Subject: Floor cleaning robot for shops, offices and hotels

Hello,

We make cleaning machines and sell them from a catalogue to contractors, shops, offices and small hotels. Night staff are hard to find, so we want a compact robot that sweeps, vacuums dry dust, scrubs with water and leaves the floor dry to walk on. We plan 4,000 a year, as a mid-priced machine.

Brushes included, it may be 600 mm wide, 650 mm long and 700 mm high, and must turn round in a 1.1 m aisle. Empty, it must stay under 55 kg. It should scrub at least 300 mm wide, sweep at least 370 mm wide and reach the skirting on at least one side. It must travel at 0.7 m/s or more, climb 6 degree ramps with full tanks, and hold there without power. It needs at least 9 L of clean water, and room to take a whole fill back. It is a 24 V machine with 730 W of motors in all, and should run for an hour with all of them at full load.

It backs onto our existing dock: two sprung pins, 76 mm apart and 100 mm above the floor, 10 N each, 29.2 V, 20 A. Away from the dock its contacts must be dead.

It must stop before a stair edge from full speed. No single fault may defeat the stop button, and it has to pass IEC 63327. With a flat battery, staff must still be able to push it away and open it. People lean on things: 100 N on any outside part, or on an open door, must do no damage.

Cleaners do the daily emptying and change brushes and blades without tools. We assemble by hand with ordinary drivers, and have no metal welding shop.

Regards

## Design

**What the ramp and the stair edge ask**

I take 48 kg empty, and allow 110 N for clean water and 100 N for waste: 69 kg in all.

- Ramp: 69 × 9.81 × sin 6° = 71 N, plus about 20 N of rolling resistance. Two hub motors of 4.5 N m on 150 mm tyres give 2 × 4.5 / 0.075 = 120 N.
- Parking: a spring-applied brake of 6 N m in each hub holds 2 × 6 / 0.075 = 160 N without power.
- Speed: 102 rpm on a 75 mm radius is 0.8 m/s.
- Stair edge: ½ × 69 × 0.8² / 160 = 0.14 m, plus 0.04 m for the delay. Two sensors behind the bumper's middle window look down aslant and see the floor 195 mm ahead of the castor's contact. That leaves about 15 mm, if the tyres grip. On a wet floor this is too little, so the controller holds the machine to 0.7 m/s: ½ × 69 × 0.7² / 160 + 0.035 = 0.14 m, which leaves 54 mm with full grip. To stop before the edge at all, the tyres must hold ½ × 69 × 0.7² / (0.195 − 0.035) = 106 N on wet tile. If they can't, the sensors must look further ahead.

The castor is rated for 40 kg, or 58 % of the full machine. The battery and the axle lie at the rear, so it carries less.

**Turning in an aisle, and other main choices**

| Question | Chosen | Rejected, and why |
|---|---|---|
| Steering | Two driven wheels and a castor. It turns about the axle's middle; the side brush's tips sweep a circle of 0.95 m | A steered front wheel, 308 mm ahead of the axle with 60° of lock, sweeps 1.17 m in a left turn |
| Wet and dry suction | One 250 W blower; a shutter opens either the waste tank or the dust tank to it | A second blower brings the motors to 980 W |
| Lifting the tools | Three lifts: deck 36 mm, squeegee 21 mm, side brush 12 mm | One common lift can't sweep dry with the rollers down and the squeegee up |
| Frame | Folded sheet, screwed to posts | A welded frame needs a shop that the maker lacks |

**Getting litter in and water off**

Two 56 × 330 mm rollers turn toward each other at 1,000 rpm and lift litter between them. A deflector turns it over the front roller into a tray. The belt drives sit at the left end, so the rollers lie 25 mm to the right, toward the side brush. From the side brush's tips to the rollers' far end is 418 mm.

Springs and weight press the deck down, and its actuator only lifts it, so the deck follows the floor. Weight (43 N) and springs (2 × 25 N) put 47 N on each roller. With a friction of 0.4 that takes 47 × 0.4 × 0.028 = 0.53 N m, against 0.55 N m from a 60 W motor through a 3:1 belt. This is tight, and the friction is a guess: the torque must be measured on wet and dry floors, and the deck springs softened if it is higher. The side brush needs about 11 × 0.4 × 0.114 = 0.50 N m and has 0.7 N m. Lifting the deck takes about 170 N, an estimate still to be tested, from a self-locking 300 N actuator.

The squeegee is 466 mm wide and runs behind the tyres, which span 387 mm, so it dries their tracks too. Lifted by 21 mm and 140 mm behind the axle, it clears the foot of a ramp up to 8.5°.

**Tanks under suction**

The blower pulls 18 kPa. On the waste cover that is 0.018 N/mm² × 264 × 198 mm = 940 N. The cover is therefore 4 mm thick, and the tank's 3.5 mm walls fold inward to stiffen them. How far both bend must still be worked out. A float signals a full tank. If that fails, a ball shuts the outlet.

The waste and dust tanks lift out of a well under the lid. The clean tank fills the space below and is filled and drained behind the side door.

Until the float signals, the waste tank takes 6.9 L of a 10.1 L fill. It must grow taller by 3.2 L / (257 × 191 mm) = 65 mm, or about 71 mm, as folds and pipes take 8 % of that area. Cowl and lid rise with it, to about 690 mm; only 83 mm are free, so both volumes must be checked first.

**Power, and what one fault does to the stop**

Eight lithium iron phosphate cells give 25.6 V × 40 Ah = 1,024 Wh. They lie low between the wheels. The motors are 300 W for the wheels, 250 for the blower, 120 for the rollers, 15 for the side brush, 36 for the lifts and 9 for pump and valve: 730 W. Electronics, brakes and contactors add about 65 W, so the pack lasts 1,024 / 795 = 1.3 h.

Two contactors in series feed wheels, rollers and blower, each behind its own contact of the stop button. The controller opens them in turn at each start and so finds a welded one. Side brush and lifts hang on only one relay, and the brakes on one switch. A welded relay would leave side brush and lifts to the controller, and a stuck switch would keep the brakes open. Each needs a second one in series, with the pair shared out between the button's two contacts and tested at each start in the same way. These aren't in the model yet. A relay keeps the charging contacts dead until the dock is sensed. Behind the door, a yellow lever frees the brakes and a yellow knob draws the lid's bolt, both by cable.

**Pieces at 4,000 a year**

Moulds pay for the shells and tanks. Sheet parts need no tools of their own.

| Pieces | Material | Process, and what it asks |
|---|---|---|
| Base plate, top frame, wheel carriers, nose bracket, stays | S235, 3 mm; stays 4 mm | Laser, fold, powder coat; press nuts give most of the threads |
| Yokes, small brackets | S235 or DC01 | Laser, fold, zinc |
| Squeegee hanger, air shutter | Stainless 304 | Laser, the hanger folded; both meet water or damp air |
| Posts | Aluminium 6063-T6 | Sawn bar, tapped |
| Brush deck, cassette hood | Aluminium 6063-T6 | Extruded; rails, water gallery and screw ports lie in the section |
| Panels, door, cowl, lid, bumper | PC-ABS, 3 to 3.5 mm | Moulded; bosses along the draw |
| Guard, well, manifold, tank covers, tray | ABS | Moulded, with draft |
| Waste and dust tanks, separator, fan casing | PP | Moulded |
| Clean tank | HDPE, 3 mm | Rotationally moulded, because it is closed and hollow |
| Drive housing, end plates, squeegee carrier, tank handle | PA6-GF30 | Moulded |
| Lidar cage | Aluminium A380 | Die-cast |
| Drive shafts; charging contacts | Stainless 303; brass C360 | Turned; the shafts also milled |
| Blades; lip and skirts; seals | Natural rubber; EPDM; foam | Die-cut; pressed or extruded; die-cut |

Hub motors, castor, actuators, battery, blower, brushes, bearings, sensors, computer and wheel driver are bought.

**Leads and hoses that must move**

Leads to the lifted tools have slack for their travel. Stretch hoses of 25 mm bore follow the squeegee and the deck, and the deck's water hose stands in a loop. The lid's leads cross beside its hinge. The leads for screen, stop button and lock end in three sockets of unlike size behind the door. Rubber lines the cable ways in base plate and top frame.

**Building it, and getting back in**

Posts, carriers and wheels go on the base plate first, then two actuators, pump and valve. The deck, side brush carriage and squeegee hanger are built on the bench and hung on their actuators. The guide bushes then slide over their shafts, which line them up. The battery goes in right after the deck. Nose, clean tank, blower, electronics, top frame and door follow, then the well, panels, tanks and lid.

The cassette and tray slide out through the door, and three thumb screws free the rollers. The side brush pulls off. Two hand screws free the squeegee, and a button its blades. The battery drops out on its tray after four screws.

**Check against the brief**

| Target | Verdict |
|---|---|
| 600 × 650 × 700 mm | Met as drawn: 520 × 589 × 617 mm; to be checked with the taller waste tank: about 690 mm high |
| Turn in 1.1 m | Met: 0.95 m |
| Under 55 kg | Met: 48 kg |
| Scrub 300 mm, sweep 370 mm | Met: 330 and 418 mm |
| Reach the skirting | Met on the right: bristles pass the guard by 36 mm |
| 0.7 m/s | Met: 0.7 m/s, held by the controller; the motors could reach 0.8 m/s |
| 6° ramp, climb and hold | Met by motors and brakes: 120 N and 160 N, against 91 N and 71 N; the tyres' grip on a wet ramp is to be tested |
| 9 L clean water | To be tested: about 10.1 L |
| Take a whole fill back | Missed: about 6.9 L when the float signals |
| 24 V, 730 W, one hour | Met: 1.3 h |
| Dry floor | To be tested |
| Dock pins, dead contacts | Met: 76 mm apart, 100 mm up, dead behind a relay; the brakes hold 160 N against the pins' 20 N |
| Stair edge | To be tested on wet tile, where the tyres must hold 106 N; with full grip 0.14 m of 0.195 m |
| Stop button with one fault | Missed as drawn: two contactors cut wheels, rollers and blower, but only one relay side brush and lifts, and one switch the brakes; both must be doubled |
| IEC 63327 | To be tested |
| Push and open with a flat battery | Opening met, by knob and cable. Pushing takes about 20 N with the brakes freed; tools left down add up to 0.4 × (93 + 11) = 42 N and the squeegee's drag, which must be measured |
| 100 N anywhere | To be tested on the shells and on the open door's stop; with 100 N down on the door's edge, its pin sees about 98 MPa and its yoke about 194 MPa, against yields of 205 and 235 MPa |
| Daily work without tools | Met: latches, magnets, thumb and hand screws |
| Assembly by hand with drivers | Not throughout: press nuts and other pressed-in metal parts, heat-set inserts and the spin-welded ball cage must be ordered fitted, and the axle nuts need a 24 mm spanner |
| 4,000 a year, mid-priced | Not costed |

I accept these trade-offs:

- On the left, a strip of 102 mm between the rollers and the guard's side stays unbrushed.
- The tray holds only about 0.3 L up to its sill.
- The battery case is tight, at 220 Wh/L, and must be built to order.
- The side brush must go down with the deck, or tray and skirt bend its bristles.
- Changing a fuse means taking off the tanks, the left flank, the front panel and the splash cover.

I haven't yet put the taller waste tank into the model that follows. It holds up the release, because the moulds for cowl and lid depend on it. The missing second relay and brake switch hold up the release too.

design.py (build123d, millimetres) builds the pieces and their assembly, and ends with product, the parts list, where each made piece names the folder of its shop programs. Part 1 of 5:

FILE: design.py
"""Compact sweeper-scrubber robot. The front is -y, the robot's right is -x; all cleaning tools stand lifted."""

import math
from functools import cache
from itertools import accumulate

from build123d import *


X, Y, Z = Vector(1, 0, 0), Vector(0, 1, 0), Vector(0, 0, 1)
CUT, KEEP = Mode.SUBTRACT, Mode.INTERSECT
SIDES = (1, -1)  # left, right
WALL, COWL_WALL, INNER_WALL, SEAM = 3, 3.5, 2.5, 0.8  # shells, cowl, hidden mouldings, gap between shells
CLEAR = {3: 3.4, 4: 4.5, 5: 5.5, 6: 6.6}  # clearance holes
PILOT = {2.9: 2.3, 4.2: 3.3}  # pilot holes of thread-forming screws
TAP_DRILL = {3: 2.5, 4: 3.3, 5: 4.2, 6: 5}
NUT_HOLE, NUT_H = {4: 5.4, 5: 6.4, 6: 8}, {4: 2.5, 5: 2.5, 6: 3.5}  # serrated press nuts: hole in the sheet, height of the body
POST_HOLE, CONTACT_HOLE, SHAFT_HOLE, FEED_HOLE = (16, 19), (12.5, 14), (9, 11), (5.8, 8)  # blind threads: tapped and drilled depth

# Skin: half plans from the middle of the front to the middle of the back
RIM_PLAN = [(0, -246), (60, -244.5), (110, -240), (146, -231), (165, -220), (180, -203), (191, -178), (197, -150), (201, -100),
            (202, -30), (201.5, 44), (199, 105), (195, 145), (187, 182), (172, 212), (140, 235), (75, 250), (0, 254)]
LID_PLAN = [(0, -192), (45, -190.5), (82, -186), (108, -177), (123, -164), (133, -146), (140, -122), (145, -97), (152, -54),
            (157.5, 0), (160, 55), (156.5, 101), (150, 130), (140, 160), (126, 188), (103, 214), (57, 233), (0, 238)]
SHELL_PLAN = [(0, -262), (65, -260), (120, -255), (160, -246), (181, -233), (197, -212), (207, -183), (212, -152), (216, -100),
              (217.5, -30), (217.5, 44), (215.5, 105), (212, 147), (204, 186), (187, 220), (151, 245), (80, 260), (0, 265)]
BUMPER_PLAN = [(0, -266), (64, -265), (118, -262), (157, -255.5), (180, -245), (198, -226), (209, -194), (214.5, -160), *SHELL_PLAN[8:]]
RIM_LINE = [(-270, 396.5), (-246, 404), (-231, 409.5), (-203, 424), (-178, 438), (-150, 450.5), (-100, 463), (-30, 474), (44, 483), (145, 495), (212, 507), (290, 523)]
RIM_BAND = 7  # upright band at the foot of the cowl
SKIRT_Z, LIP_Z, BAND_Z, WAIST_Z, CREASE_Z = 35, 56, 108, 132, 173
FLANK_Y, DOOR_Y, LEG_Y, BACK_X = -155, 70, 130, 160  # seams: front of the flanks
NOTCH_Z = (290, 326)  # finger notch of the door
LID_FRONT, LID_SLOPE, LID_CREASE_Y, LID_BACK_SLOPE, LID_EDGE = (-192, 516.5), 9.5, 137, 6.5, 3
PARTING, PARTING_SLOPE = (-200, 498), 8  # seam between cowl and lid
LENS_X, LENS_D = 57, 17
BAY_W, BAY_Z, BAY_BROW_Z, BAY_TOP_Z, BAY_BACK_Y, GLAZING_Y = 147, 436, 468, 495, -171, -183
WINDOW_Z, WINDOW_H = 77, 29
WINDOWS = {"Middle": (0, 46), "Left": (119.5, 40), "Right": (-119.5, 40), "Left corner": (167.5, 31), "Right corner": (-167.5, 31)}  # centre, width
GUARD_W, GUARD_Z, GUARD_Y, GUARD_FRONT_Y, GUARD_R, GUARD_DRAFT, GUARD_EDGE = 484, 128, 270, 132, 555, 2.5, 2
GROOVE, ROLL_SEAM = (1, 0.5), ((153, 133), (186, 108))  # width and depth of the bumper's seams; ends of the one across each corner
SHOULDER_PAD, SHOULDER_WINDOW = ((187.5, 80), 13, 80, 0.8), ((175, 80), 9, 80, 0.5)  # on each shoulder of the cowl a raised and a sunk panel: centre, sizes, height
SILL_STEP, GLAZING_ARCH = (136, 2.2, 36), (469, 466, 463)  # step in the bay's sill: width, height, depth; the glazing's lower edge in the middle, at its ears and under them
FLANK_FIELD = ((20, 308), 220, 264, 0.8)  # raised field on each flank: centre in y and z, sizes, height
SCREEN_Y, SCREEN = -77, (187, 114)
GRIP_Y, GRIP = 38, (103, 36, 13)  # finger recess in the lid
LIDAR_Y, COLLAR_D, CAP, SEAT_Z, COLLAR_Z, CAGE_Z, HEIGHT = 160, 75, 64, 568, 587, 611, 617
BUTTON_X, BUTTON_Y = 87, 166

# Running gear
TRACK, WHEEL_D, TYRE_W, TYRE_CROWN, AXLE_Y = 347, 150, 40, 2.5, 118  # 12 mm stay free over the tyres
AXLE_Z = WHEEL_D / 2
AXLE, AXLE_NUT = (16, 14, 10.4, 12), (24, 8)  # the axle's thread, flats, bore and length; its nut
RELEASE, RELEASE_CASE, RELEASE_LEVER = (-170, 28), (28, 18), (48, 130, 70)  # the brakes' hand release: its case's side and height; its lever's length, angle and swing
CASTOR, CASTOR_D, CASTOR_W, TRAIL, CASTOR_TOP = (-5, -205), 50, 21, 15, 70
BRUSH, BRUSH_D, BRUSH_Z, TUFTS, TUFT_D, TUFT_DROOP = (-164, -205), 228, 34, 12, 5.5, 9.5
DECK_LIFT, SQUEEGEE_LIFT, BRUSH_LIFT = 36, 21, 12  # down to the floor
OVERTRAVEL = 4  # beyond the floor, to bend bristles and blades and to follow hollows

# Frame
PLATE, BASE_Z, FRAME_Z = 3, 162, 395  # undersides of base plate and top frame
BASE_TOP, FRAME_TOP = BASE_Z + PLATE, FRAME_Z + PLATE
POST, POSTS = 16, [(150, -167), (140, 214)]
BASE_FRONT, BASE_SIDE, BASE_BACK = -226, 197, 250  # where the base plate's flanges start
TAB_FRONT, TAB_SIDE, TAB_BACK = -192, 178, 238  # where the top frame's tabs start
PEG_Z, BOSS_Z, BOSS_D = 182, 378, 8  # panels: pegs below, screws above
FRONT_PEGS, BACK_PEGS, FLANK_PEGS = (80, -80), (40, -40), {1: (-110, 135), -1: (77, 135)}
FRONT_BOSSES, BACK_BOSSES, FLANK_BOSSES = (168, -168), (45, -45), {1: (-110, 162), -1: (138, 162)}
CARRIER_X, CARRIER_Y, CARRIER_Z = 148, (46, 200), 37
CARRIER_BOLTS = [(164, y) for y in (56, 76, 162, 194)]
LEDGE_X, TRAY_BOLTS = 119, [(129, 60), (129, 186)]  # the battery drops out between the wheel brackets
BATTERY_Y, BATTERY_BOLTS = (40, 205), (180, 110)
BATTERY = (2 * LEDGE_X - 4, BATTERY_Y[1] - BATTERY_Y[0], 120)  # eight prismatic cells of 27 x 148 x 98 in a row between two end plates, with busbars and protection board over them
SCRAPER_Y, SCRAPER_BOLTS = 191, [(166, 56), (180, 56)]
NOSE_Y, NOSE_X, NOSE_BOLTS, CASTOR_BOLTS, BUMPER_BOSSES = -236, 80, [(66, -209), (44, -209)], (44, 28), [(65, 88), (65, 104)]
NOSE_RIBS, CHEEK_Y, LIP_RIB = (65, 76), -186, (40, 140, 8)  # the bumper's ribs on the nose bracket; end of the bracket's cheeks; height, half width and depth of the rib behind the lip
STAY_T, STAY_Z, STAY_X, STAY_BOLTS = 4, (78, 118), (-232, -204), [(184, 90), (184, 108)]  # the wing's steel stay: its web, its foot, its screws in the right wheel carrier
CORNER_X, CORNER_Z, CORNER_BOLTS, CORNER_BOSS = 141, 44, [(155, -206), (155, -187)], (153, -224, 113)  # stays of the bumper's corners: outside of the wall, underside of the shelf, screws in base plate and bumper
DROP_SENSOR, DROP_BOLTS, DROP_LENS, REAR_DROP = (30, 14, 9), (1, 11), -11, (195, 69)  # behind each wheel: its case; its screws and lens from its middle; y and z on the wheel carrier
# One under each corner sees it 30 mm outside the tyre and 290 ahead of it. Only a long echo counts, so the side brush's tufts don't disturb it.
EDGE_SENSOR, EDGE_BOLTS, EDGE_SLANT, NOSE_EDGE, CORNER_EDGE = (30, 14, 7), 22, 35, (16, 100), (197, -177)  # case, screws, beam from the normal; x and z on the nose bracket, x and y on the stays
LOOM_SLOT, WHEEL_SLOT, HEAD_SLOT = (-10, -158), (108, -190), (-164, -140)  # cable ways
WAYS = {"Loom": (72, 26), "Wheel": (38, 18), "Head": (18, 34), "Window": (126, 18), "Hose": (38, 38), "Feed": (16, 16)}  # their sizes; each is lined with rubber

# Lifts
PIN_Z, EYE, ACTUATOR, ACTUATOR_BOLTS = 126, 7, (36, 28, 92), 26
BUSH_H, BUSH_FLANGE, BUSH_BOLTS = 55, (40, 25, 6), 29  # linear ball bush LMH10L
DECK_GUIDES, SQUEEGEE_GUIDES, BRUSH_GUIDES = [(-150, -84), (12, -84)], [(110, 230), (-110, 230)], [(-128, -188), (-172, -177)]
DECK_ROD, SQUEEGEE_ROD, BRUSH_ROD = (-22, -92.5), (-70, 216.5), (-98, -200)
SHORT_GUIDE, LONG_GUIDE, CARRIAGE_GUIDE, CARRIAGE_Z, BRUSH_BOLTS = 145, 168, 150, 85, (28, 20)
SUPPORT, SUPPORT_BOLTS, SUPPORT_CLAMP = (43, 20, 10, 5), 32, (6, 11.5, 5)  # flanged shaft support SHF10: length, boss, height, flange; where its clamp screw's head bears

# Deck and cassette
ROLLER_Y, ROLLER_Z, ROLLER_D, ROLLER_X = (-63, 2), 64, 56, (-190, 140)
CASSETTE_Y = sum(ROLLER_Y) / 2
DECK_X, DECK_Z, RAIL_Z = (-200, 178), 116, 109  # ends and top of the deck, top of the rails that carry cassette and tray
DECK_PORTS, GALLERY, JETS, FEED_X = [(-99.75, 119), (26, 111.3), (-100.5, 136)], (-75.5, 108), (-150, -67, 17, 100), -115
JET_Z, JET_D, RAIL_PLAY, LUG = 103.5, 1, 0.7, 7.5
HOOD_PORTS = [(-25, 105.5), (25, 105.5), (55.5, 90)]  # from the cassette's middle
DRY_PORT, SPIGOT_BOLTS, LATCH_X, CASSETTE_HOOK_Y, TRAY_HOOK_Y, LATCH_ARM, LATCH_BOLTS = (-75, -46), 42, -182, -63, -113, 35, 21  # the cassette's latch runs on the hood beside the dry port
LATCH_LEAD = (165, 24, 35)  # the spout that lifts the tray's latch over the far wall: its centre in x, its diameter and slope
BELT_RUN, TENSION, PULLEY_FLANGE = 75.4, 1, 1.3  # between the pulleys of the 212 mm belt; how far each motor slides either way
MOTOR_Z, MOTOR_BOLTS, PULLEY_D, BELT_X, HOUSING_X = ROLLER_Z + BELT_RUN, 31, (28.14, 9.04), (189, 198), 203  # GT2 pulleys, 45 and 15 teeth
COVER_BOLTS = [(-115, 84), (CASSETTE_Y, 54), (CASSETTE_Y, 152), (-115, 152), (24, 92)]
# What passes under the bumper meets a ramp on tray, drive housing or end plate, and lifts the floating deck. Each ramp: y and z of its foot and of its top.
TRAY_RAMP, HOUSING_RAMP, PLATE_RAMP = ((-127, 64), (-146, 75)), ((-83, 45), (-126, 75)), ((35, 47), (63, 63))  # the end plate's from its middle, before and behind
TRAY_X, TRAY_Y, TRAY_Z, TRAY_DRAFT, SILL_Z = (-174, 174), (-146, -97), TRAY_RAMP[0][1], 1.5, 88
DRAIN_HOLES, DRAIN_ROWS = (2.5, 12, 27), (-105, -115)  # the tray lets its water out ahead of the squeegee: diameter, pitch, holes in a row
DEFLECTOR, THUMB_HOLE = ((-31.5, 109.5), (-12, 91.8)), (14, 17)  # turns the litter that rises between the rollers toward the tray; threads of the right end plate's screws
SKIRT_T, SKIRT_BEAD, BEAD_D, REAR_SKIRT_Z, FRONT_SKIRT_TIP = 1.6, (32.5, 52), 4, 37, (-94, 43)  # at work the skirts shut the brush chamber to 1 and 7 mm over the floor

# Squeegee: the bows of its blades as apex and radius
BLADE_X, BLADE_H, OUTER_BOW, INNER_BOW, OUTER_BLADE, INNER_BLADE, BLADE_SLOT_X = 233, 42, (255, 540), (233, 660), 3, 2, 41
CHANNEL_Z, HANGER_Z, WET_PORT_Y, BLADE_SLOT, BLADE_SLOT_Z = 38, 77, 244, (5, 8), 7.5
BLADE_PLAY, MOUTH = 0.4, (1, 3)  # of each blade between core and carrier; width and height of the carrier's lead-in
NOTCH, NOTCH_ANGLES, END_TAB_Z = (4, 6), (1.2, 7, 11, 15), 26  # water inlets in the inner blade's edges, and the tabs that shut the channel's ends
KNOBS, LEVEL_SCREW, VIAL, BLADE_BUTTON = [(150, 225), (-150, 225)], (62, 241), (-60, 240), (-27, 244)
ROCKER, LEVEL_SCREW_L = (8, 12, 2.5), 25  # the rubber bushes that the carrier rocks in, one from each side of the hanger: hole, flange, its height as fitted
CONTACT_X, CONTACT_Z, CONTACT_Y, CONTACT_SHANK, FUNNEL_D = 38, 100, 238, (8, 7), 33
GUARD_MAGNETS, WING_BOSSES = [(72, 243), (156, 220)], [(-224, 152), (-224, 184)]

# Tanks and air
CLEAN_X, CLEAN_Y, CLEAN_Z, CLEAN_FEET = 194, (-30, 200), 300, [(60, 4), (-60, 4)]
FILLER, FILLER_D, FILLER_Z, DRAIN, DRAIN_D = (-163, 2), 32, 318, (-150, 5), 16  # both lie behind the door
OUTLET, LEVEL_SWITCH = (-175, 180), (-30, 190)  # x and z in the clean tank's front
WELL_X, WELL_Y, WELL_Z, WELL_BOLTS = 135, (-160, 177), 306, [(146, -95), (146, 120)]
TANK_Z, WASTE_X, WASTE_Y, WASTE_TOP, DUST_X, DUST_Y, DUST_TOP, TANK_DRAFT = 309, 132, (-24, 174), 527, 120, (-156, -46), 496, 0.6
WASTE_R, DUST_R = 10, 20  # corners
TANK_WALL, COVER_WALL, RIB_X = 3.5, 4, 42  # the tanks and the waste cover bear the sealed suction of 18 kPa
WET_INLET, DRY_INLET, SHUTTER, SHUTTER_R, WET_ANGLE, DRY_ANGLE = (0, 130), (-75, -90), (105, -55), 62, 104, 200
MANIFOLD_Z, FAN, FAN_D, FAN_BOLT_R, SERVO_BOLTS = 280, (88, -116), 96, 42, [(-26, 0), (-14, 0)]
MANIFOLD_POSTS = [(118, 20), (50, 20), (28, -6), (28, -106), (28, -136), (118, -136), (120, -90), (120, -30), (84, -80)]
SHUTTER_PAD, SHAFT_SEAL = (36, 27, 4), (16, 10, 4)  # outside, bore, height
TANK_MAGNETS, HANDLE_Z, HANDLE_R, BASKET_Z, FLOAT_AT = [(66, 165), (123, 38)], 510, 108, 485, (-70, 486)
SEPARATOR_Z, BALL_AT, BALL_D, SEAT_D, BALL_RISE = 514, (90, 58), 32, 24, 24  # the hood over the waste tank's outlet, and its float valve
FLOAT_ARM, FLOAT_DROP = 29, 30  # the signal float hangs so far under its magnet that it has risen before the ball is afloat
BASKET_LEDGE, BASKET_PLAY = ((-WASTE_X, 104), 31, 12), 0.25  # the basket stands on this fold of the tank's wall and on a shoulder of the inlet pipe
WALL_STEPS, FLOOR_LENS = ((40, 12, 440), (40, 22, 380)), ((0, 45), 64, 16)  # steps in the tank's front wall: width, depth, top; a raised lens on its floor
FILTER, FILTER_SIZE = (52, -101), (104, 80, 20)
PUMP, VALVE, STRAINER, BREAKER, CONTACTORS = (-100, -130), (-112, -52), (-178, -66), (-178, -125), [(169, -140), (169, -108)]

# Lid, door and electrics
LID_AXIS, LID_OPEN, YOKE_X, NECK = (240, 510), 85, 52, (51, 61)  # the goose-neck's radii
YOKE_T, HINGE_END = 4, (11, 7)  # the yoke's sheet; diameter and flats of the hinges' shafts
CAGE_BOLTS, LIDAR_BOLTS, COWL_POSTS, BOLT_AT = (59, 22), 26, [(147, -50, 107), (95, 199, 142)], (-135, -102)
LIMITER_D = 7  # steel sleeves take the squeeze of the cowl's screws
HINGE_BOLTS, HINGE_FEET = [(24, 490), (37, 490)], [(32, 221)]
DOOR_AXIS, DOOR_OPEN, DOOR_NECK, DOOR_YOKE_Z, DOOR_WEB_X, CATCH_Y = (-196, 100), 100, (38, 57), (313, 371), -198, -110
DOOR_PIN_D, DOOR_LUG, SET_COLLAR = 12, (10, 13), (22, 12)  # the pin stands between a lug of the base plate and the top frame: half the lug's width, and of its gap in the flange; collar DIN 705
DOOR_RIBS, RIB_DEPTH = ((CATCH_Y, -26, 44), (PEG_Z, 329, 355)), 6  # upright at y, level at z
DOOR_BOSSES = [(y, z) for y in DOOR_RIBS[0][1:] for z in DOOR_RIBS[1][1:]]
RACK_Y, RACK_BOLTS, COVER_SCREW_Z = POSTS[0][1] - POST / 2, 200, (285, 370)  # the electronics plate
BOARD, BOARD_BOLTS, BOARD_Z, POWER_X, CONTROL_X = (130, 96), (120, 86), 332, 68, -68
COMPUTER, WHEEL_DRIVER, UNIT_BOLTS = (-20, 215), (90, 215), 70
COVER_DEPTH, LOOM_Y = 54, RACK_Y - 48  # the leads turn 14 mm over the mated plugs
SHELF_Z, SHELF_SCREW_Z, SOCKET_X = 332, (355, COVER_SCREW_Z[1]), -165  # the leads from lid and cowl plug in here, in one row behind the door
SOCKETS = {"lid": (-140, 16), "stop": (-108, 12), "lock": (-78, 9)}  # y and diameter: no plug fits another's socket
PULL_Y, PULL_D = -50, 9  # the knob that frees the lid without power hangs under the shelf's end
POWER_PLUGS = {"battery": (-52, -26), "feed": (-46, -40), "charge": (-29, -28), "wheels": (-3, -28), "blower": (19, -26), "front roller": (36, -26), "rear roller": (52, -26), "ground": (12, -40), "motors": (22, 5),
               "power link": (-37.5, 40), "computer": (-14, 39), "stop": (1, 40), "contactors": (19, 40), "brakes": (38, 40), "release": (50, 40)}  # from the middle of each board
POWER_PEGS = [((-37, -30.3), 3), ((-21, -30.3), 3), ((-6, -10.5), 2.4)]  # of the charge plug and the wheels' fuse holder
CONTROL_PLUGS = {"squeegee lift": (-50, -26), "side brush lift": (-30, -26), "side brush": (-12, -26), "deck lift": (6, -26), "pump": (24, -26), "valve": (37, -26), "lock": (50, -26),
                 "sensors": (-47, 40), "level": (-33, 40), "servo": (-21, 40), "bus": (-8, 40), "wheel bus": (3, 40), "battery bus": (14, 40), "control link": (38, 40)}
BAY_FEET, CAMERA_BOLTS = [(86, -194)], 60


# ---------------------------------------------------------------- features that many pieces share

def tan(degrees):
    return math.tan(math.radians(degrees))


def polar(centre, radius, degrees):
    return centre[0] + radius * math.cos(math.radians(degrees)), centre[1] + radius * math.sin(math.radians(degrees))


def both(points):
    """The points and their mirror images across the robot's middle."""
    return [(side * p[0], *p[1:]) for p in points for side in SIDES]


def pattern(centre, a, b):
    """The corners of an a by b rectangle."""
    return [(centre[0] + i * a / 2, centre[1] + j * b / 2) for i in SIDES for j in SIDES]


def facing(at, way):
    way = Vector(way)
    return Plane(at, x_dir=Y if abs(way.X) > 0.9 * way.length else X - way.normalized() * way.normalized().X, z_dir=way)


def level(z):
    return Plane.XY.offset(z)


def side_view(x):
    """Sketch plane with y across and z up."""
    return Plane.YZ.offset(x)


def front_view(y):
    """Sketch plane with x across and z up; its normal points forward."""
    return Plane.XZ.offset(-y)


def box(x0, x1, y0, y1, z0, z1):
    return Solid.make_box(abs(x1 - x0), abs(y1 - y0), abs(z1 - z0), Plane((min(x0, x1), min(y0, y1), min(z0, z1))))


def rod(at, way, d, length, draft=0):
    """A cylinder from a point; with draft, a cone that narrows on its way."""
    if draft:
        return Solid.make_cone(d / 2, d / 2 - length * tan(draft), length, facing(at, way))
    return Solid.make_cylinder(d / 2, length, facing(at, way))


def outline(corners, radius=0):
    """A polygon with rounded corners; a third number in a corner is its own radius."""
    points, runs = [Vector(*c[:2]) for c in corners], []
    for k, p in enumerate(points):
        r = corners[k][2] if len(corners[k]) > 2 else radius
        a, b = (points[k - 1] - p).normalized(), (points[(k + 1) % len(points)] - p).normalized()
        half = math.acos(max(-1, min(1, a.dot(b)))) / 2
        runs.append((p + a * (r / math.tan(half)), p + (a + b).normalized() * (r / math.sin(half) - r), p + b * (r / math.tan(half))) if r else (p,))
    edges = []
    for run, following in zip(runs, runs[1:] + runs[:1]):
        edges += [Edge.make_three_point_arc(*run)] if len(run) == 3 else []
        edges += [Edge.make_line(run[-1], following[0])] if (run[-1] - following[0]).length > 1e-5 else []
    face = Face(Wire(edges))
    return face if face.normal_at().Z > 0 else -face


def oblong(centre, a, b, radius=0):
    return outline([(centre[0] + i * a / 2, centre[1] + j * b / 2) for i, j in ((1, 1), (-1, 1), (-1, -1), (1, -1))], radius)


def prism(face, plane, depth, draft=0):
    """A sketch drawn out from a plane; with draft it narrows on its way."""
    face = plane * face if depth > 0 else -(plane * face)
    return Solid.extrude_taper(face, plane.z_dir * depth, draft) if draft else Solid.extrude(face, plane.z_dir * depth)


def turned(profile):
    """A body of revolution about z from (radius, z) corners."""
    return Solid.revolve(Plane.XZ * outline(profile), 360, Axis.Z)


def sector(centre, inner, outer, start, end):
    """A part of a ring, between two angles."""
    near, far = ([polar(centre, r, a) for a in (start, (start + end) / 2, end)] for r in (inner, outer))
    return Face(Wire([Edge.make_line(near[0], far[0]), Edge.make_three_point_arc(*far), Edge.make_line(far[2], near[2]), Edge.make_three_point_arc(*near[::-1])]))


def disc(centre, d):
    return Pos(*centre) * Face(Wire.make_circle(d / 2))


def strip(a, b, width):
    """A bar from one point to another."""
    middle, turn = [(p + q) / 2 for p, q in zip(a, b)], math.degrees(math.atan2(b[1] - a[1], b[0] - a[0]))
    return Pos(*middle) * Rot(0, 0, turn) * oblong((0, 0), math.dist(a, b), width)


def hexagon(across, centre=(0, 0)):
    return outline([polar(centre, across / math.sqrt(3), a) for a in range(0, 360, 60)])


def double_d(centre, d, across):
    return disc(centre, d).intersect(oblong(centre, 2 * d, across)).face()


def pair(centre, distance, degrees=0):
    return [polar(centre, side * distance / 2, degrees) for side in SIDES]


def span(x, ys, radius, inset=0):
    """A rounded rectangle from -x to x between two values of y."""
    return oblong((0, sum(ys) / 2), 2 * (x - inset), ys[1] - ys[0] - 2 * inset, radius - inset)


def boss(at, way, length, d=BOSS_D):
    """A screw boss from its free end to the wall that carries it."""
    return rod(at, way, d, length, -0.6)


def pilot(at, way, length, screw=4.2):
    return rod(Vector(at) - Vector(way), way, PILOT[screw] + 0.12, length + 1, 0.55)


def long_pilot(at, way, length, screw=4.2):
    """In a long boss: the pilot hole, a web, and a core from behind."""
    depth = 3.2 * screw
    return [pilot(at, way, depth, screw), rod(Vector(at) + Vector(way) * length, -Vector(way), PILOT[screw] + 0.8, length - depth - 1.5, 0.7)]


def holes(points, d, plane, depth):
    """Drills the piece in work from a plane, along its normal or, with a negative depth, against it."""
    way = plane.z_dir * math.copysign(1, depth)
    add([rod(plane.from_local_coords(p), way, d, abs(depth)) for p in points], mode=CUT)


def blind_thread(at, way, d, depths):
    add([rod(at, way, d, depths[0]), rod(at, way, TAP_DRILL[d], depths[1])], mode=CUT)


def flange(start, end, out, up, height, t, corner=3):
    """Bends a wall on the edge start-end of a sheet's face that looks toward up: inside radius t, height above that face."""
    start, end, out, up = Vector(start), Vector(end), Vector(out), Vector(up)
    width = (end - start).length
    section = Face(Wire([Edge.make_line((0, 0), (0, -t)), Edge.make_three_point_arc((0, -t), polar((0, t), 2 * t, -45), (2 * t, t)),
                         Edge.make_line((2 * t, t), (t, t)), Edge.make_three_point_arc((t, t), polar((0, t), t, -45), (0, 0))]))
    bend = Solid.extrude(Plane(start, x_dir=out, z_dir=out.cross(up)) * section, end - start)
    along = (end - start).normalized()
    wall = Plane(start + out * t, x_dir=along, z_dir=along.cross(up)) * outline([(0, t), (width, t), (width, height, corner), (0, height, corner)])
    add([bend, Solid.extrude(wall, out * t)])


# ---------------------------------------------------------------- the skin, from which all shells are cut

def grown(plan, by):
    """A half plan moved outward."""
    whole = [Vector(-plan[1][0], plan[1][1]), *(Vector(*p[:2]) for p in plan), Vector(-plan[-2][0], plan[-2][1])]
    ways = [((b - a).normalized() * (c - b).length + (c - b).normalized() * (b - a).length).normalized() for a, b, c in zip(whole, whole[1:], whole[2:])]
    return [(p[0] + w.Y * by, p[1] - w.X * by) for p, w in zip(plan, ways)]


def between(a, b, share):
    return [(p[0] + (q[0] - p[0]) * share, p[1] + (q[1] - p[1]) * share) for p, q in zip(a, b)]


def ring(plan, heights, start=-1):
    """The closed curve round a half plan, level or with a height for each point. It starts at the back (-1) or in front (1)."""
    heights = heights if isinstance(heights, list) else [heights] * len(plan)
    half = [Vector(x, y, z) for (x, y), z in zip(plan, heights)][::-start]
    steps = [math.dist(a, b) for a, b in zip(RIM_PLAN, RIM_PLAN[1:])][::-start]
    points = [Vector(-p.X, p.Y, p.Z) for p in half[:0:-1]] + half
    way = -X * (half[-2].X / steps[-1])
    return Wire([Edge.make_spline(points, [way, way], parameters=[0, *accumulate(steps[::-1] + steps)], scale=False)])


def hull(*bands):
    """A solid from bands of rings: smooth within a band, creased between two."""
    faces = [f for band in bands for f in Shell.make_loft(band, ruled=len(band) == 2).faces()]
    solid = Solid(Shell([Face(bands[0][0]), *faces, Face(bands[-1][-1])]))
    return solid.fix()


def creased(*rings):
    return hull(*([a, b] for a, b in zip(rings, rings[1:])))


@cache
def rim_curve(lift=0):
    return Edge.make_spline([Vector(y, z + lift) for y, z in RIM_LINE])


@cache
def rim_z(y):
    low, high = 0, 1
    for _ in range(24):
        middle = (low + high) / 2
        low, high = (middle, high) if (rim_curve() @ middle).X < y else (low, middle)
    return (rim_curve() @ low).Y


@cache
def under_rim(lift=0):
    """All that lies below the cowl's lower edge."""
    a, b = rim_curve(lift) @ 0, rim_curve(lift) @ 1
    corners = [b, Vector(400, b.Y), Vector(400, -100), Vector(-400, -100), Vector(-400, a.Y), a]
    return Solid.extrude(side_view(-400) * Face(Wire([rim_curve(lift), *(Edge.make_line(p, q) for p, q in zip(corners, corners[1:]))])), X * 800)


def lid_z(y):
    return LID_FRONT[1] + (min(y, LID_CREASE_Y) - LID_FRONT[0]) * tan(LID_SLOPE) + max(y - LID_CREASE_Y, 0) * tan(LID_BACK_SLOPE)


def parting_z(y):
    return PARTING[1] + (y - PARTING[0]) * tan(PARTING_SLOPE)


def on_lid(x, y):
    """The plane of the lid's top at a point."""
    return facing((x, y, lid_z(y)), (0, -tan(LID_SLOPE if y < LID_CREASE_Y else LID_BACK_SLOPE), 1))


def above(height, lift=0):
    """All that lies over the lid's top or over its seam."""
    stations = (-300, LID_CREASE_Y, 320) if height is lid_z else (-300, 320)
    return prism(outline([*((y, height(y) + lift) for y in stations), (320, 700), (-300, 700)]), side_view(-300), 600)


@cache
def head_body(inset=0):
    """Cowl and lid: an upright band, a hollow shoulder, and the chamfer of the lid's edge."""
    low = [rim_z(y) + RIM_BAND for _, y in RIM_PLAN]
    high = [lid_z(y) - LID_EDGE for _, y in LID_PLAN]
    rings = []
    for rise in (0, 0.15, 0.32, 0.52, 0.75, 1):
        flare, rate = 0.15 * (1 - rise) + 0.85 * (1 - rise) ** 2.5, 0.15 + 2.125 * (1 - rise) ** 1.5
        slopes = [rate * min(math.dist(p, q), 54) / (b - a) for p, q, a, b in zip(RIM_PLAN, LID_PLAN, low, high)]
        heights = [a + (b - a) * rise - inset * (math.hypot(1, s) - 1) / s for a, b, s in zip(low, high, slopes)]
        rings.append(ring(grown(between(LID_PLAN, RIM_PLAN, flare), -inset), heights))
    crown = grown(LID_PLAN, -inset - 6)
    top = ring(crown, [LID_FRONT[1] + (y - LID_FRONT[0]) * tan(LID_SLOPE) + 4 for _, y in crown])
    return hull([ring(grown(RIM_PLAN, 2.5 - inset), 385), rings[0]], rings, [rings[-1], top])


@cache
def shell_body(inset=0):
    """Flanks and back, with the chamfer that runs up to the cowl."""
    rim = [rim_z(y) for _, y in RIM_PLAN]
    rows = [(SHELL_PLAN, 0.6, 20), (SHELL_PLAN, 0, CREASE_Z), (RIM_PLAN, 9, [z - 16 - inset / 4 for z in rim]), (RIM_PLAN, -3, [z + 7 - inset / 4 for z in rim]), (RIM_PLAN, -4, 545)]
    return creased(*(ring(grown(plan, out - inset), z, 1) for plan, out, z in rows))


def waist_plan(by=0):
    return grown([(x * 1.045, y * 1.016) for x, y in RIM_PLAN], by)


@cache
def front_body(inset=0):
    return creased(ring(waist_plan(0.4 - inset), 100), ring(grown(RIM_PLAN, -1.6 - inset), 490))


@cache
def bumper_body(inset=0):
    """The sensor band and its roll up to the front panel."""
    roll = [ring(grown(between(BUMPER_PLAN, waist_plan(), share), -inset), z - inset * drop)
            for share, z, drop in ((0, BAND_Z, 0.3), (0.42, 120.5, 0.38), (1, WAIST_Z, 0.45), (1.35, WAIST_Z + 6, 0.45))]
    below, over = -Z * 100, Z * 30
    faces = [Face(roll[0].moved(Location(below))), Face.extrude(roll[0].edge(), below), *Shell.make_loft(roll).faces(), Face.extrude(roll[-1].edge(), over), Face(roll[-1].moved(Location(over)))]
    return Solid(Shell(faces)).fix()


def arc_band(half, apex, radius, front, inset=0, corner=0):
    """A plan that is square in front and bowed behind."""
    half, apex, radius, front = half - inset, apex - inset, radius - inset, front + inset
    end = apex - radius + math.sqrt(radius ** 2 - half ** 2)
    face = Face(Wire([Edge.make_line((-half, front), (half, front)), Edge.make_line((half, front), (half, end)),
                      Edge.make_three_point_arc((half, end), (0, apex), (-half, end)), Edge.make_line((-half, end), (-half, front))]))
    return face.fillet_2d(corner - inset, face.vertices()) if corner else face


@cache
def guard_body(inset=0):
    drop = 2 * bool(inset)
    body = prism(arc_band(GUARD_W / 2, GUARD_Y, GUARD_R, GUARD_FRONT_Y, inset - drop * tan(GUARD_DRAFT), 14), level(SKIRT_Z - drop), GUARD_Z - SKIRT_Z - inset + drop, GUARD_DRAFT)
    return body if inset else body.chamfer(GUARD_EDGE, None, body.faces().sort_by(Axis.Z)[-1].edges())


@cache
def band(inset):
    """The upright part of the bumper."""
    return prism(Face(ring(grown(BUMPER_PLAN, -inset), 0)), level(10), 130)


def reach(body, at, way):
    """How far it is from a point inside a body to its wall."""
    return min((p - Vector(at)).dot(way) for p, _ in body.find_intersection_points(Axis(at, way)) if (p - Vector(at)).dot(way) > 0)


def add_bosses(skin, points, way, screw=4.2):
    """Bosses from these points out to a shell's wall, cored down to the wall."""
    depths = [min(reach(skin(WALL), Vector(at) + way.cross(Z) * side * screw / 2, way) for side in SIDES) for at in points]
    add(Compound([boss(at, way, depth + 12, BOSS_D if screw > 3 else 6) for at, depth in zip(points, depths)]) & skin(WALL - 0.6))
    add([pilot(at, way, depth - 0.3, screw) for at, depth in zip(points, depths)], mode=CUT)


# ---------------------------------------------------------------- shells

def finger_notch():
    return prism(outline([(FLANK_Y + 1, NOTCH_Z[0] - 1), (FLANK_Y + 1, NOTCH_Z[1] + 1), (FLANK_Y - 20, NOTCH_Z[1], 3), (FLANK_Y - 20, NOTCH_Z[0], 3)]), side_view(-240), 70)


def make_front_panel():
    with BuildPart() as panel:
        add(front_body() & box(-300, 300, -300, FLANK_Y - SEAM, WAIST_Z + SEAM / 2, 600))
        add(under_rim(-SEAM), mode=KEEP)
        add(front_body(WALL), mode=CUT)
        add(finger_notch(), mode=CUT)
        add_bosses(front_body, [(x, BASE_FRONT, PEG_Z) for x in FRONT_PEGS] + [(x, TAB_FRONT - 2 * PLATE, BOSS_Z) for x in FRONT_BOSSES], -Y)
    return panel.part


def flank_trim(side, inset=0):
    """What a flank fills behind its front chamfer."""
    def corners(z):
        x = side * (208.2 - (z - WAIST_Z) * tan(1.55))
        return Wire.make_polygon([(x - side * 60, FLANK_Y - 60 + inset * 1.41, z), (x + side * 40, FLANK_Y + 40 + inset * 1.41, z), (x + side * 40, 320, z), (x - side * 60, 320, z)])
    return Solid.make_loft([corners(0), corners(600)], ruled=True)


@cache
def flank_body(side, inset=0):
    return shell_body(inset) & flank_trim(side, inset)


def flank_view(front, back):
    """A flank between two seams, seen from its side: its leg reaches down in front of the guard."""
    steps = [(back, SKIRT_Z)] if back < LEG_Y else [(LEG_Y, SKIRT_Z), (LEG_Y, GUARD_Z + 2, 3), (back, GUARD_Z + 2)]
    return prism(outline([(front, SKIRT_Z), *steps, (back, 600), (front, 600)]), side_view(-300), 600)


def add_flank(side, front, back):
    add(flank_body(side) & box(side * (BACK_X + SEAM / 2), side * 300, -300, 300, 0, 600))
    add(prism(oblong(*FLANK_FIELD[:3], 20), side_view(side * 180), side * 60) & shell_body(-FLANK_FIELD[3]))
    add(flank_view(front, back), mode=KEEP)
    add(under_rim(-SEAM), mode=KEEP)
    add(flank_body(side, WALL), mode=CUT)


def flank_fixings(side):
    return [(side * BASE_SIDE, y, PEG_Z) for y in FLANK_PEGS[side]] + [(side * (TAB_SIDE + 2 * PLATE), y, BOSS_Z) for y in FLANK_BOSSES[side]]


def make_left_panel():
    with BuildPart() as panel:
        add_flank(1, FLANK_Y, 300)
        add_bosses(shell_body, flank_fixings(1), X)
    return panel.part


def make_right_panel():
    with BuildPart() as panel:
        add_flank(-1, DOOR_Y + SEAM, 300)
        add_bosses(shell_body, flank_fixings(-1), -X)
    return panel.part


CATCH_X = -TAB_SIDE - 2 * PLATE - 7  # face of the door's magnet


def make_door():
    (ys, zs), inside = DOOR_RIBS, side_view(-192)
    ribs = [oblong((y, (SKIRT_Z + BOSS_Z) / 2 + 2), 1.3, BOSS_Z - SKIRT_Z - 4) for y in ys] + [oblong(((ys[0] + ys[-1]) / 2, z), ys[-1] - ys[0] + 36, 1.3) for z in zs]
    with BuildPart() as door:
        add_flank(-1, FLANK_Y, DOOR_Y - 2 * SEAM)
        add([(prism(rib, inside, -28, -0.6) & shell_body(WALL - 0.6)) - shell_body(WALL + RIB_DEPTH) for rib in ribs])
        add_bosses(shell_body, [(DOOR_WEB_X, y, z) for y, z in DOOR_BOSSES] + [(CATCH_X - 2, CATCH_Y, BOSS_Z), (-BASE_SIDE, CATCH_Y, PEG_Z)], -X)
    return door.part


def make_back_panel():
    with BuildPart() as panel:
        add(shell_body() & box(SEAM / 2 - BACK_X, BACK_X - SEAM / 2, 150, 300, GUARD_Z + 2, 600))
        add(under_rim(-SEAM), mode=KEEP)
        add(shell_body(WALL), mode=CUT)
        add_bosses(shell_body, [(x, BASE_BACK, PEG_Z) for x in BACK_PEGS] + [(x, TAB_BACK + 2 * PLATE, BOSS_Z) for x in BACK_BOSSES], Y)
    return panel.part


def on_parting(x, y, lift=0):
    return facing((x, y, parting_z(y) + lift), (0, -tan(PARTING_SLOPE), 1))


BOLT_PLANE = on_parting(*BOLT_AT, -WALL)  # underside of the cowl's flange at the lid's bolt
BOLT_SCREWS, HASP_HOLE = [(0, 14), (0, 32)], BOLT_PLANE.from_local_coords((0, -3, -8))
EJECTOR_Y, EJECTOR_TOP, EJECTOR_STROKE = -16, 6, 12  # the lock's spring pin, which lifts the freed lid
EJECTOR_AT = tuple(BOLT_PLANE.from_local_coords((0, EJECTOR_Y, EJECTOR_TOP / 2)))[:2]


def cowl_cups(wall):
    """Pockets in the cowl's flange, down to its four posts; with wall, the plastic round them."""
    return [rod((x, y, FRAME_TOP + h + INNER_WALL - wall), Z, 11 + 2 * wall, 30, -1.5) for x, y, h in both(COWL_POSTS)]


def make_cowl():
    opening = [(YOKE_X + 11, 231, 4), (YOKE_X + 11, 184, 4), (140, 184, 22), (140, 104, 4), (152, 96, 4), (152, 56, 4), (148, 48, 4), (148, -36, 4), (134, -44, 4), (126, -44, 2), (126, -163, 26)]
    with BuildPart() as cowl:
        add(head_body() - under_rim() - above(parting_z))
        add([(prism(oblong(p, *SHOULDER_PAD[1:3], 3), level(470), 70, 0.6) & head_body(-SHOULDER_PAD[3])) - under_rim() for p in both(SHOULDER_PAD[:1])])
        add([prism(oblong(p, *SHOULDER_WINDOW[1:3], 3), level(470), 70, -0.6) - head_body(SHOULDER_WINDOW[3]) for p in both(SHOULDER_WINDOW[:1])], mode=CUT)
        add(head_body(COWL_WALL) - above(parting_z, -WALL), mode=CUT)
        add([cup - above(parting_z, -1) for cup in cowl_cups(INNER_WALL)])
        add(cowl_cups(0), mode=CUT)
        for x, y, h in both(COWL_POSTS):
            holes([(x, y)], LIMITER_D, level(FRAME_TOP + h), INNER_WALL)
        add(prism(outline([*opening, *((-x, y, r) for x, y, r in opening[::-1])]), level(470), 120) & above(parting_z, -WALL - 0.5), mode=CUT)
        add(prism(outline([(-BAY_W / 2 + 0.5, BAY_Z, 3), (BAY_W / 2 - 0.5, BAY_Z, 3), (BAY_W / 2 + 1, 520), (-BAY_W / 2 - 1, 520)]), front_view(GLAZING_Y - 1), 80), mode=CUT)
        add(prism(oblong(BOLT_AT, 17, 9, 2), level(parting_z(BOLT_AT[1]) - 6), 12), mode=CUT)  # for the lid's hasp
        holes([tuple(BOLT_PLANE.from_local_coords(p))[:2] for p in BOLT_SCREWS], 4.2, level(parting_z(BOLT_AT[1]) - 3), 12)
        holes([EJECTOR_AT], 7.5, level(parting_z(EJECTOR_AT[1]) - 5), 10)
    return cowl.part


def grip_recess(wall):
    floor = lid_z(GRIP_Y) - GRIP[2] - wall
    return prism(oblong((0, GRIP_Y), GRIP[0] + 2 * wall + 1, GRIP[1] + 2 * wall + 1, GRIP[1] / 2 + wall - 1), level(floor + 26), -26, 3)


def lidar_seat(wall):
    return rod((0, LIDAR_Y, SEAT_Z - wall), Z, COLLAR_D + 0.6 + 2 * wall, 20, -1)


def make_lid(drilled=True):
    screen = on_lid(0, SCREEN_Y)
    with BuildPart() as lid:
        add((head_body() & above(parting_z, SEAM / 2)) - above(lid_z))
        add(head_body(WALL) - above(lid_z, -WALL), mode=CUT)
        add([tool - above(lid_z, -1) for tool in (grip_recess(WALL), lidar_seat(WALL))])
        add([grip_recess(0), lidar_seat(0)], mode=CUT)
        # rebate and window for the screen
        add(Solid.extrude(screen.offset(-1.6) * oblong((0, 0), SCREEN[0] + 0.6, SCREEN[1] + 1, 3), Z * 5), mode=CUT)
        add(Solid.extrude(screen.offset(-4) * oblong((0, 0), SCREEN[0] - 11, SCREEN[1] - 11, 3), Z * 5), mode=CUT)
        # hasp, the cross that the ejector presses on, and the ribs that rest on the hinge yoke
        cross = prism(oblong(EJECTOR_AT, 8, 1.6), level(parting_z(EJECTOR_AT[1])), 25, -0.6) + prism(oblong(EJECTOR_AT, 1.6, 8), level(parting_z(EJECTOR_AT[1])), 25, -0.6)
        add((cross & head_body(WALL - 0.6)) - above(lid_z, -1) - prism(oblong((0, EJECTOR_Y), 20, 20), BOLT_PLANE, EJECTOR_TOP))
        add(prism(oblong(BOLT_AT, 12, 2.4), level(parting_z(BOLT_AT[1]) - 18), 45, -0.6) - above(lid_z, -1))
        add([prism(oblong((x, 208), 2, 10), level(SEAT_Z - WALL), 20, -0.6) - above(lid_z, -1) for x in (-40, 40)])
        holes(both([(BUTTON_X, BUTTON_Y)]), 22.8, level(565), 20)  # 22 mm panel holes
        holes(pattern((0, LIDAR_Y), *CAGE_BOLTS) + pair((0, LIDAR_Y), LIDAR_BOLTS), CLEAR[3], level(SEAT_Z - WALL - 1), 5)
        holes([(0, LIDAR_Y)], 10, level(SEAT_Z - WALL - 1), 5)
        if drilled:
            add(rod(HASP_HOLE, BOLT_PLANE.y_dir, 6.5, 14), mode=CUT)
    return lid.part


def bay_box(inset=0):
    """The camera bay, which widens toward its mouth."""
    back, front = BAY_BACK_Y + INNER_WALL - inset, -235
    return prism(oblong((0, (BAY_Z + BAY_TOP_Z) / 2 - 1.5), BAY_W + 7 - 2 * inset, BAY_TOP_Z - BAY_Z + 3 - 2 * inset, 5 - inset), front_view(front), front - back, 0.7)


LOW_CAMERA_Z, HIGH_CAMERA_Z = 451, 480


def camera_holes(y, t):
    for z in (LOW_CAMERA_Z, HIGH_CAMERA_Z):
        holes(pair((0, z), CAMERA_BOLTS), CLEAR[3], front_view(y), -t)
        holes([(0, z)], 10, front_view(y), -t)


def make_camera_bay():
    with BuildPart() as bay:
        add(bay_box() & head_body(COWL_WALL + 0.3))
        add(bay_box(INNER_WALL), mode=CUT)
        add(prism(oblong((0, BAY_BROW_Z), BAY_W + 3, 2.4), front_view(BAY_BACK_Y + 1), BAY_BACK_Y + 1 - GLAZING_Y, 0.6))  # brow
        add([prism(oblong((x, HIGH_CAMERA_Z - 1), 2, 24), front_view(BAY_BACK_Y + 1), BAY_BACK_Y + 1 - GLAZING_Y, 0.6) for x in (-69, 69)])
        add(prism(oblong((0, BAY_Z), SILL_STEP[0], 2 * SILL_STEP[1], 1), front_view(BAY_BACK_Y + 1), SILL_STEP[2], 0.6))
        camera_holes(BAY_BACK_Y, INNER_WALL)
    return bay.part

def make_glazing():
    """Lies flat; the two lenses look through it at the round openings, the slots are for the microphones."""
    half, top, (arch, spring, ear) = BAY_W / 2 + 0.1, 11.5, (z - HIGH_CAMERA_Z for z in GLAZING_ARCH)
    with BuildPart() as glazing:
        with BuildSketch():
            with BuildLine():
                Polyline((5.5 - half, spring), (2.5 - half, ear), (-half, ear), (-half, top), (half, top), (half, ear), (half - 2.5, ear), (half - 5.5, spring))
                ThreePointArc((half - 5.5, spring), (0, arch), (5.5 - half, spring))
            make_face()
            fillet(vertices().group_by(Axis.Y)[-1], 2)
            with Locations((LENS_X, 1), (-LENS_X, 1)):
                Circle(LENS_D / 2, mode=CUT)
            with Locations((0, -2)):
                SlotOverall(48, 2.4, mode=CUT)
            with Locations((0, 6)):
                SlotOverall(37, 1.6, mode=CUT)
        extrude(amount=2)
    return glazing.part


def window_prism(name, grow=0):
    x, width = WINDOWS[name]
    return prism(oblong((x, WINDOW_Z), width + 2 * grow, WINDOW_H + 2 * grow, 2.5 + grow), front_view(-215), 70)


@cache
def sensor_plane(name):
    """The back of the bosses that carry the range sensor behind a window."""
    x, width = WINDOWS[name]
    return (x, -200 - round(reach(band(WALL), (x + math.copysign(10, x), -200, WINDOW_Z), -Y)) + 9)


SENSOR_Z, STRIP_Z, STRIP_LEAD = (53, 100), (41, 50), (18, 45.5)


def make_bumper():
    frames = [prism(oblong((x, WINDOW_Z), w, WINDOW_H + 4.5, 4), front_view(-215), 70) for x, w in ((0, 50.5), (141.5, 89), (-141.5, 89))]
    back, top = FLANK_Y - SEAM, WAIST_Z - SEAM / 2
    edges = [(back, SKIRT_Z), (back, top + 0.2), (-228, top - 0.5), (-300, top - 0.5), (-300, SKIRT_Z + 0.7), (-228, SKIRT_Z + 0.7)]  # draft along its sides
    with BuildPart() as bumper:
        add(bumper_body() & prism(outline(edges), side_view(-300), 600))
        add(bumper_body(WALL), mode=CUT)
        add([frame - band(0.5) for frame in frames], mode=CUT)
        add([window_prism(name, 0.3) - band(1.85) for name in WINDOWS], mode=CUT)
        add([window_prism(name, -2) for name in WINDOWS], mode=CUT)
        holes([STRIP_LEAD], 5, front_view(-250), 25)
        # seams: round the top of the sensor band, and across the roll at each corner
        add(box(-300, 300, -300, 0, BAND_Z - 0.4 - GROOVE[0], BAND_Z - 0.4) - band(GROOVE[1]), mode=CUT)
        add([prism(strip(*((side * x, z) for x, z in ROLL_SEAM), GROOVE[0]), front_view(-200), 70) - bumper_body(GROOVE[1]) for side in SIDES], mode=CUT)
        # ribs lead a bump from the lip into the face of the nose bracket
        rib_z, half, depth = LIP_RIB
        gusset = prism(outline([(NOSE_Y, 110), (NOSE_Y, CASTOR_TOP + 2 * PLATE), (-255, rib_z), (-280, rib_z), (-280, 110)]), side_view(-100), 200)
        add([prism(oblong((side * x, (rib_z + 108) / 2), 1.8, 108 - rib_z), front_view(NOSE_Y), 30, -0.6) & gusset & band(WALL - 0.6) for x in NOSE_RIBS for side in SIDES])
        add((prism(oblong((0, rib_z), 2 * half, 1.8), front_view(NOSE_Y - 4), 26, -0.6) & band(WALL - 0.6)) - band(WALL + depth))
        add_bosses(band, [(x, NOSE_Y, z) for x, z in both(BUMPER_BOSSES)], -Y)
        add_bosses(bumper_body, both([CORNER_BOSS]), -Y)
        add_bosses(band, [(*sensor_plane(name), z) for name in WINDOWS for z in SENSOR_Z], -Y, 2.9)
    return bumper.part


def make_window(name):
    with BuildPart() as pane:
        add(band(0.5) & window_prism(name))
        add(band(1.8), mode=CUT)
    return pane.part


def make_middle_window():
    return make_window("Middle")


def make_left_window():
    return make_window("Left")


def make_right_window():
    return make_window("Right")


def make_left_corner_window():
    return make_window("Left corner")


def make_right_corner_window():
    return make_window("Right corner")


def make_lip():
    steps = ((1.5, SKIRT_Z), (3.5, SKIRT_Z + 3.5), (3.5, LIP_Z - 3.5), (1.5, LIP_Z))
    with BuildPart() as lip:
        add(creased(*(ring(grown(BUMPER_PLAN, out), z) for out, z in steps)) & box(-300, 300, -300, FLANK_Y - SEAM, 0, 100))
        add(band(-0.05), mode=CUT)
        add(band(-1.3) & box(-205, 205, -300, FLANK_Y, *STRIP_Z), mode=CUT)  # groove for the pressure strip
        add([box(-300, 300, y - 1.5, y + 1.5, 0, 100) - band(-2.8) for y in (-228, -192)], mode=CUT)
    return lip.part


def make_pressure_strip():
    with BuildPart() as strip:
        add(band(-1.2) & box(-203, 203, -300, FLANK_Y, STRIP_Z[0] + 0.5, STRIP_Z[1] - 0.5))
        add(band(-0.1), mode=CUT)
    return strip.part


def wing_region(gap):
    return prism(outline([(-260, 120), (-160 + gap, 120), (-160 + gap, 200), (-174 + gap, 220 + gap), (-220 + gap, 207 + gap), (-234 + gap, 238 + gap), (-260, 240)]), level(20), 150)


def wheel_room():
    return prism(oblong((0, 130), 426, 40), level(20), GUARD_Z - WALL - 20, 0.6)


def add_guard_shell():
    inner = [(198, 120), (198, 196), (165, 208), (146, 212), (144, 228), (122, 241), (86, 241), (82, 234), (62, 234), (58, 250), (22, 252), (12, 259)]
    right = [(-x, y) for x, y in inner[:1:-1]] + [(-165, 186), (-198, 186), (-198, 120)]
    add(guard_body())
    add(guard_body(WALL), mode=CUT)
    add(prism(outline(inner + right), level(GUARD_Z - WALL - 0.5), 5), mode=CUT)
    add(wheel_room(), mode=CUT)


def funnel_plane(side):
    """On the guard's face, in front of a charging contact."""
    radius = GUARD_R - (CONTACT_Z - SKIRT_Z) * tan(GUARD_DRAFT)
    y = math.sqrt(radius ** 2 - CONTACT_X ** 2)
    return facing((side * CONTACT_X, GUARD_Y - GUARD_R + y, CONTACT_Z), (side * CONTACT_X, y, radius * tan(GUARD_DRAFT)))


def make_guard(drilled=True):
    with BuildPart() as guard:
        add_guard_shell()
        add(wing_region(SEAM / 2), mode=CUT)
        add((wing_region(GROOVE[0] / 2) - wing_region(-GROOVE[0] / 2) - guard_body(GROOVE[1])).mirror(Plane.YZ) & box(0, 300, 205, 300, 0, 200), mode=CUT)  # the wing's seam, repeated on the left
        add([boss((x, y, GUARD_Z - 10), Z, 8) for x, y in both(GUARD_MAGNETS)])
        holes(both(GUARD_MAGNETS), PILOT[4.2], level(GUARD_Z), -11)
        for side in SIDES if drilled else ():
            holes([(0, 0)], FUNNEL_D, funnel_plane(side).offset(1), -7)
    return guard.part


STAY_TOP = STAY_Z[0] - STAY_T  # upper side of the stay's foot


def wing_wells(wall):
    """The screw wells that reach down to the stay; with wall, the plastic round them."""
    return [rod((*p, GUARD_Z), -Z, 10 + 2 * wall, GUARD_Z - STAY_TOP - INNER_WALL + wall, 1) for p in WING_BOSSES]


def make_wing():
    with BuildPart() as wing:
        add_guard_shell()
        add(wing_region(-SEAM / 2), mode=KEEP)
        add(wing_wells(INNER_WALL))
        add([prism(oblong((x - 11, y), 12, 1.5), level(STAY_TOP + 1), GUARD_Z - STAY_TOP - 3, -0.6) & guard_body(WALL - 0.6) for x, y in WING_BOSSES])  # ribs from the wells to the side
        add(wing_wells(0), mode=CUT)
        holes(WING_BOSSES, CLEAR[4], level(STAY_TOP), INNER_WALL)
    return wing.part


def make_funnel():
    with BuildPart() as funnel:
        with BuildSketch(Plane.XZ):
            Polygon((FUNNEL_D / 2 - 0.2, 0), (14.4, 0), (10, -10.5), (12, -10.5), (FUNNEL_D / 2 - 0.2, -3), align=None)
        revolve(axis=Axis.Z)
    return funnel.part


def cage_tower(inset=0):
    return prism(oblong((0, 0), 50.5 - 2 * inset, 50.5 - 2 * inset, 2), level(COLLAR_Z - SEAT_Z - 2), HEIGHT - INNER_WALL - COLLAR_Z + 2, 6)


def make_lidar_cage(drilled=True):
    collar, roof = COLLAR_Z - SEAT_Z, CAGE_Z - SEAT_Z + 1
    gap = outline([(-21.3, collar - 3), (21.3, collar - 3), (18.6, roof, 3), (-18.6, roof, 3)])
    with BuildPart() as cage:
        add(rod((0, 0, 0), Z, COLLAR_D, collar, 4))
        chamfer(cage.edges().sort_by(Axis.Z)[-1], 0.8)
        add(rod((0, 0, 0), Z, COLLAR_D - 4, collar - 2, 4), mode=CUT)
        add(cage_tower())
        add([prism(gap, plane, 80) & cage_tower() for plane in (front_view(40), side_view(-40))], mode=CUT)
        lugs = [prism(oblong((x + math.copysign(4, x), y), 15, 7, 3.3), level(collar - 1), 1 - collar, 2) for x, y in pattern((0, 0), *CAGE_BOLTS)]
        add(Compound(lugs) & rod((0, 0, 0), Z, COLLAR_D - 2, collar, 4))
        if drilled:
            holes(pattern((0, 0), *CAGE_BOLTS), CLEAR[3], level(0), collar)
    return cage.part


def make_lidar_cap():
    with BuildPart() as cap:
        add(prism(oblong((0, 0), CAP, CAP, 13), level(0), HEIGHT - CAGE_Z, 2))
        chamfer(cap.faces().sort_by(Axis.Z)[-1].edges(), 0.8)
        add(prism(oblong((0, 0), CAP - 2 * INNER_WALL, CAP - 2 * INNER_WALL, 10.5), level(0), HEIGHT - CAGE_Z - INNER_WALL, 2), mode=CUT)
    return cap.part


# ---------------------------------------------------------------- frame

LIFTS = {"deck": (DECK_ROD, 0), "squeegee": (SQUEEGEE_ROD, 0), "brush": (BRUSH_ROD, 90)}  # each actuator, and how it is turned
GUIDES = {"deck": (DECK_GUIDES, 90), "squeegee": (SQUEEGEE_GUIDES, 0), "brush": (BRUSH_GUIDES, 90)}  # and the bushes of each lift
BUSHES = [(p, turn) for points, turn in GUIDES.values() for p in points]
ACTUATOR_SCREWS = [p for at, turn in LIFTS.values() for p in pair(at, ACTUATOR_BOLTS, turn)]
BUSH_SCREWS = [p for at, turn in BUSHES for p in pair(at, BUSH_BOLTS, turn)]
UNIT_SCREWS = pair(PUMP, 50) + pair(VALVE, 18) + pair(STRAINER, 18, 90) + pair(BREAKER, 30, 90) + [p for at in CONTACTORS for p in pair(at, 18, 90)]
FAN_SCREWS = [polar(FAN, FAN_BOLT_R, a) for a in (90, 210, 330)]
RELEASE_SCREWS = pair(RELEASE, 22, RELEASE_LEVER[1] - 90)
CONTACT_FEET = both([(CONTACT_X, 213), (CONTACT_X, 224)])
DRY_HOLE, WET_HOLE = (DRY_PORT[0], DRY_PORT[1] - 5), (0, 221)  # where the suction hoses pass the base plate
BASE_WAYS = [("Loom", LOOM_SLOT), ("Wheel", WHEEL_SLOT), ("Hose", DRY_HOLE), ("Hose", WET_HOLE), ("Feed", (FEED_X, GALLERY[0] - 4))]


def way_face(name, centre=(0, 0), grow=0):
    a, b = (size + 2 * grow for size in WAYS[name])
    return disc(centre, a) if a == b else oblong(centre, a, b, min(a, b) / 2 - 1)


def make_base_plate():
    edge = [(100, BASE_FRONT), (138, BASE_FRONT, 20), (170, -210, 20), (190, -176, 20), (BASE_SIDE, -150), (BASE_SIDE, 150), (BASE_SIDE, 186, 10), (181, 216, 10), (147, 239, 10), (80, BASE_BACK, 10), (58, BASE_BACK)]
    top, height, (pin_x, pin_y), (lug, gap) = level(BASE_TOP), PEG_Z + 13 - BASE_TOP, DOOR_AXIS, DOOR_LUG
    with BuildPart() as plate:
        add(prism(outline(edge + [(-c[0], *c[1:]) for c in edge[::-1]]), level(BASE_Z), PLATE))
        add(prism(oblong((pin_x + lug, pin_y), 4 * lug, 2 * lug, 5), level(BASE_Z), PLATE))
        flange((-100, BASE_FRONT, BASE_TOP), (100, BASE_FRONT, BASE_TOP), -Y, Z, height, PLATE)
        flange((-58, BASE_BACK, BASE_TOP), (58, BASE_BACK, BASE_TOP), Y, Z, height, PLATE)
        holes([(x, PEG_Z) for x in FRONT_PEGS], 11, front_view(BASE_FRONT), 10)
        holes([(x, PEG_Z) for x in BACK_PEGS], 11, front_view(BASE_BACK), -10)
        for side in SIDES:
            for ends in [(-150, 150)] if side > 0 else [(-150, pin_y - gap), (pin_y + gap, 150)]:
                flange(*((side * BASE_SIDE, y, BASE_TOP) for y in ends), X * side, Z, height, PLATE)
            holes([(y, PEG_Z) for y in FLANK_PEGS[side]], 11, side_view(side * BASE_SIDE), side * 10)
        holes([(CATCH_Y, PEG_Z)], 11, side_view(-BASE_SIDE), -10)
        for points, d in ((both(CARRIER_BOLTS), NUT_HOLE[5]), (both(POSTS) + [DOOR_AXIS], CLEAR[6]), (both(NOSE_BOLTS + CORNER_BOLTS), CLEAR[5]), (ACTUATOR_SCREWS + UNIT_SCREWS, CLEAR[4]),
                          (BUSH_SCREWS + FAN_SCREWS + CONTACT_FEET + RELEASE_SCREWS + both(GUARD_MAGNETS), NUT_HOLE[4]), ([at for at, _ in LIFTS.values()], 15), ([at for at, _ in BUSHES], 11),
                          (CLEAN_FEET, 40), ([FAN], 64), ([DRAIN], 24)):
            holes(points, d, top, -PLATE)
        add([prism(way_face(*way), top, -PLATE) for way in BASE_WAYS], mode=CUT)
    return plate.part


REAR_DROP_SCREWS = [(REAR_DROP[0] - u, REAR_DROP[1]) for u in DROP_BOLTS]
NOSE_EDGE_SCREWS, CORNER_EDGE_SCREWS = both(pair(NOSE_EDGE, EDGE_BOLTS)), pair(CORNER_EDGE, EDGE_BOLTS, 90)
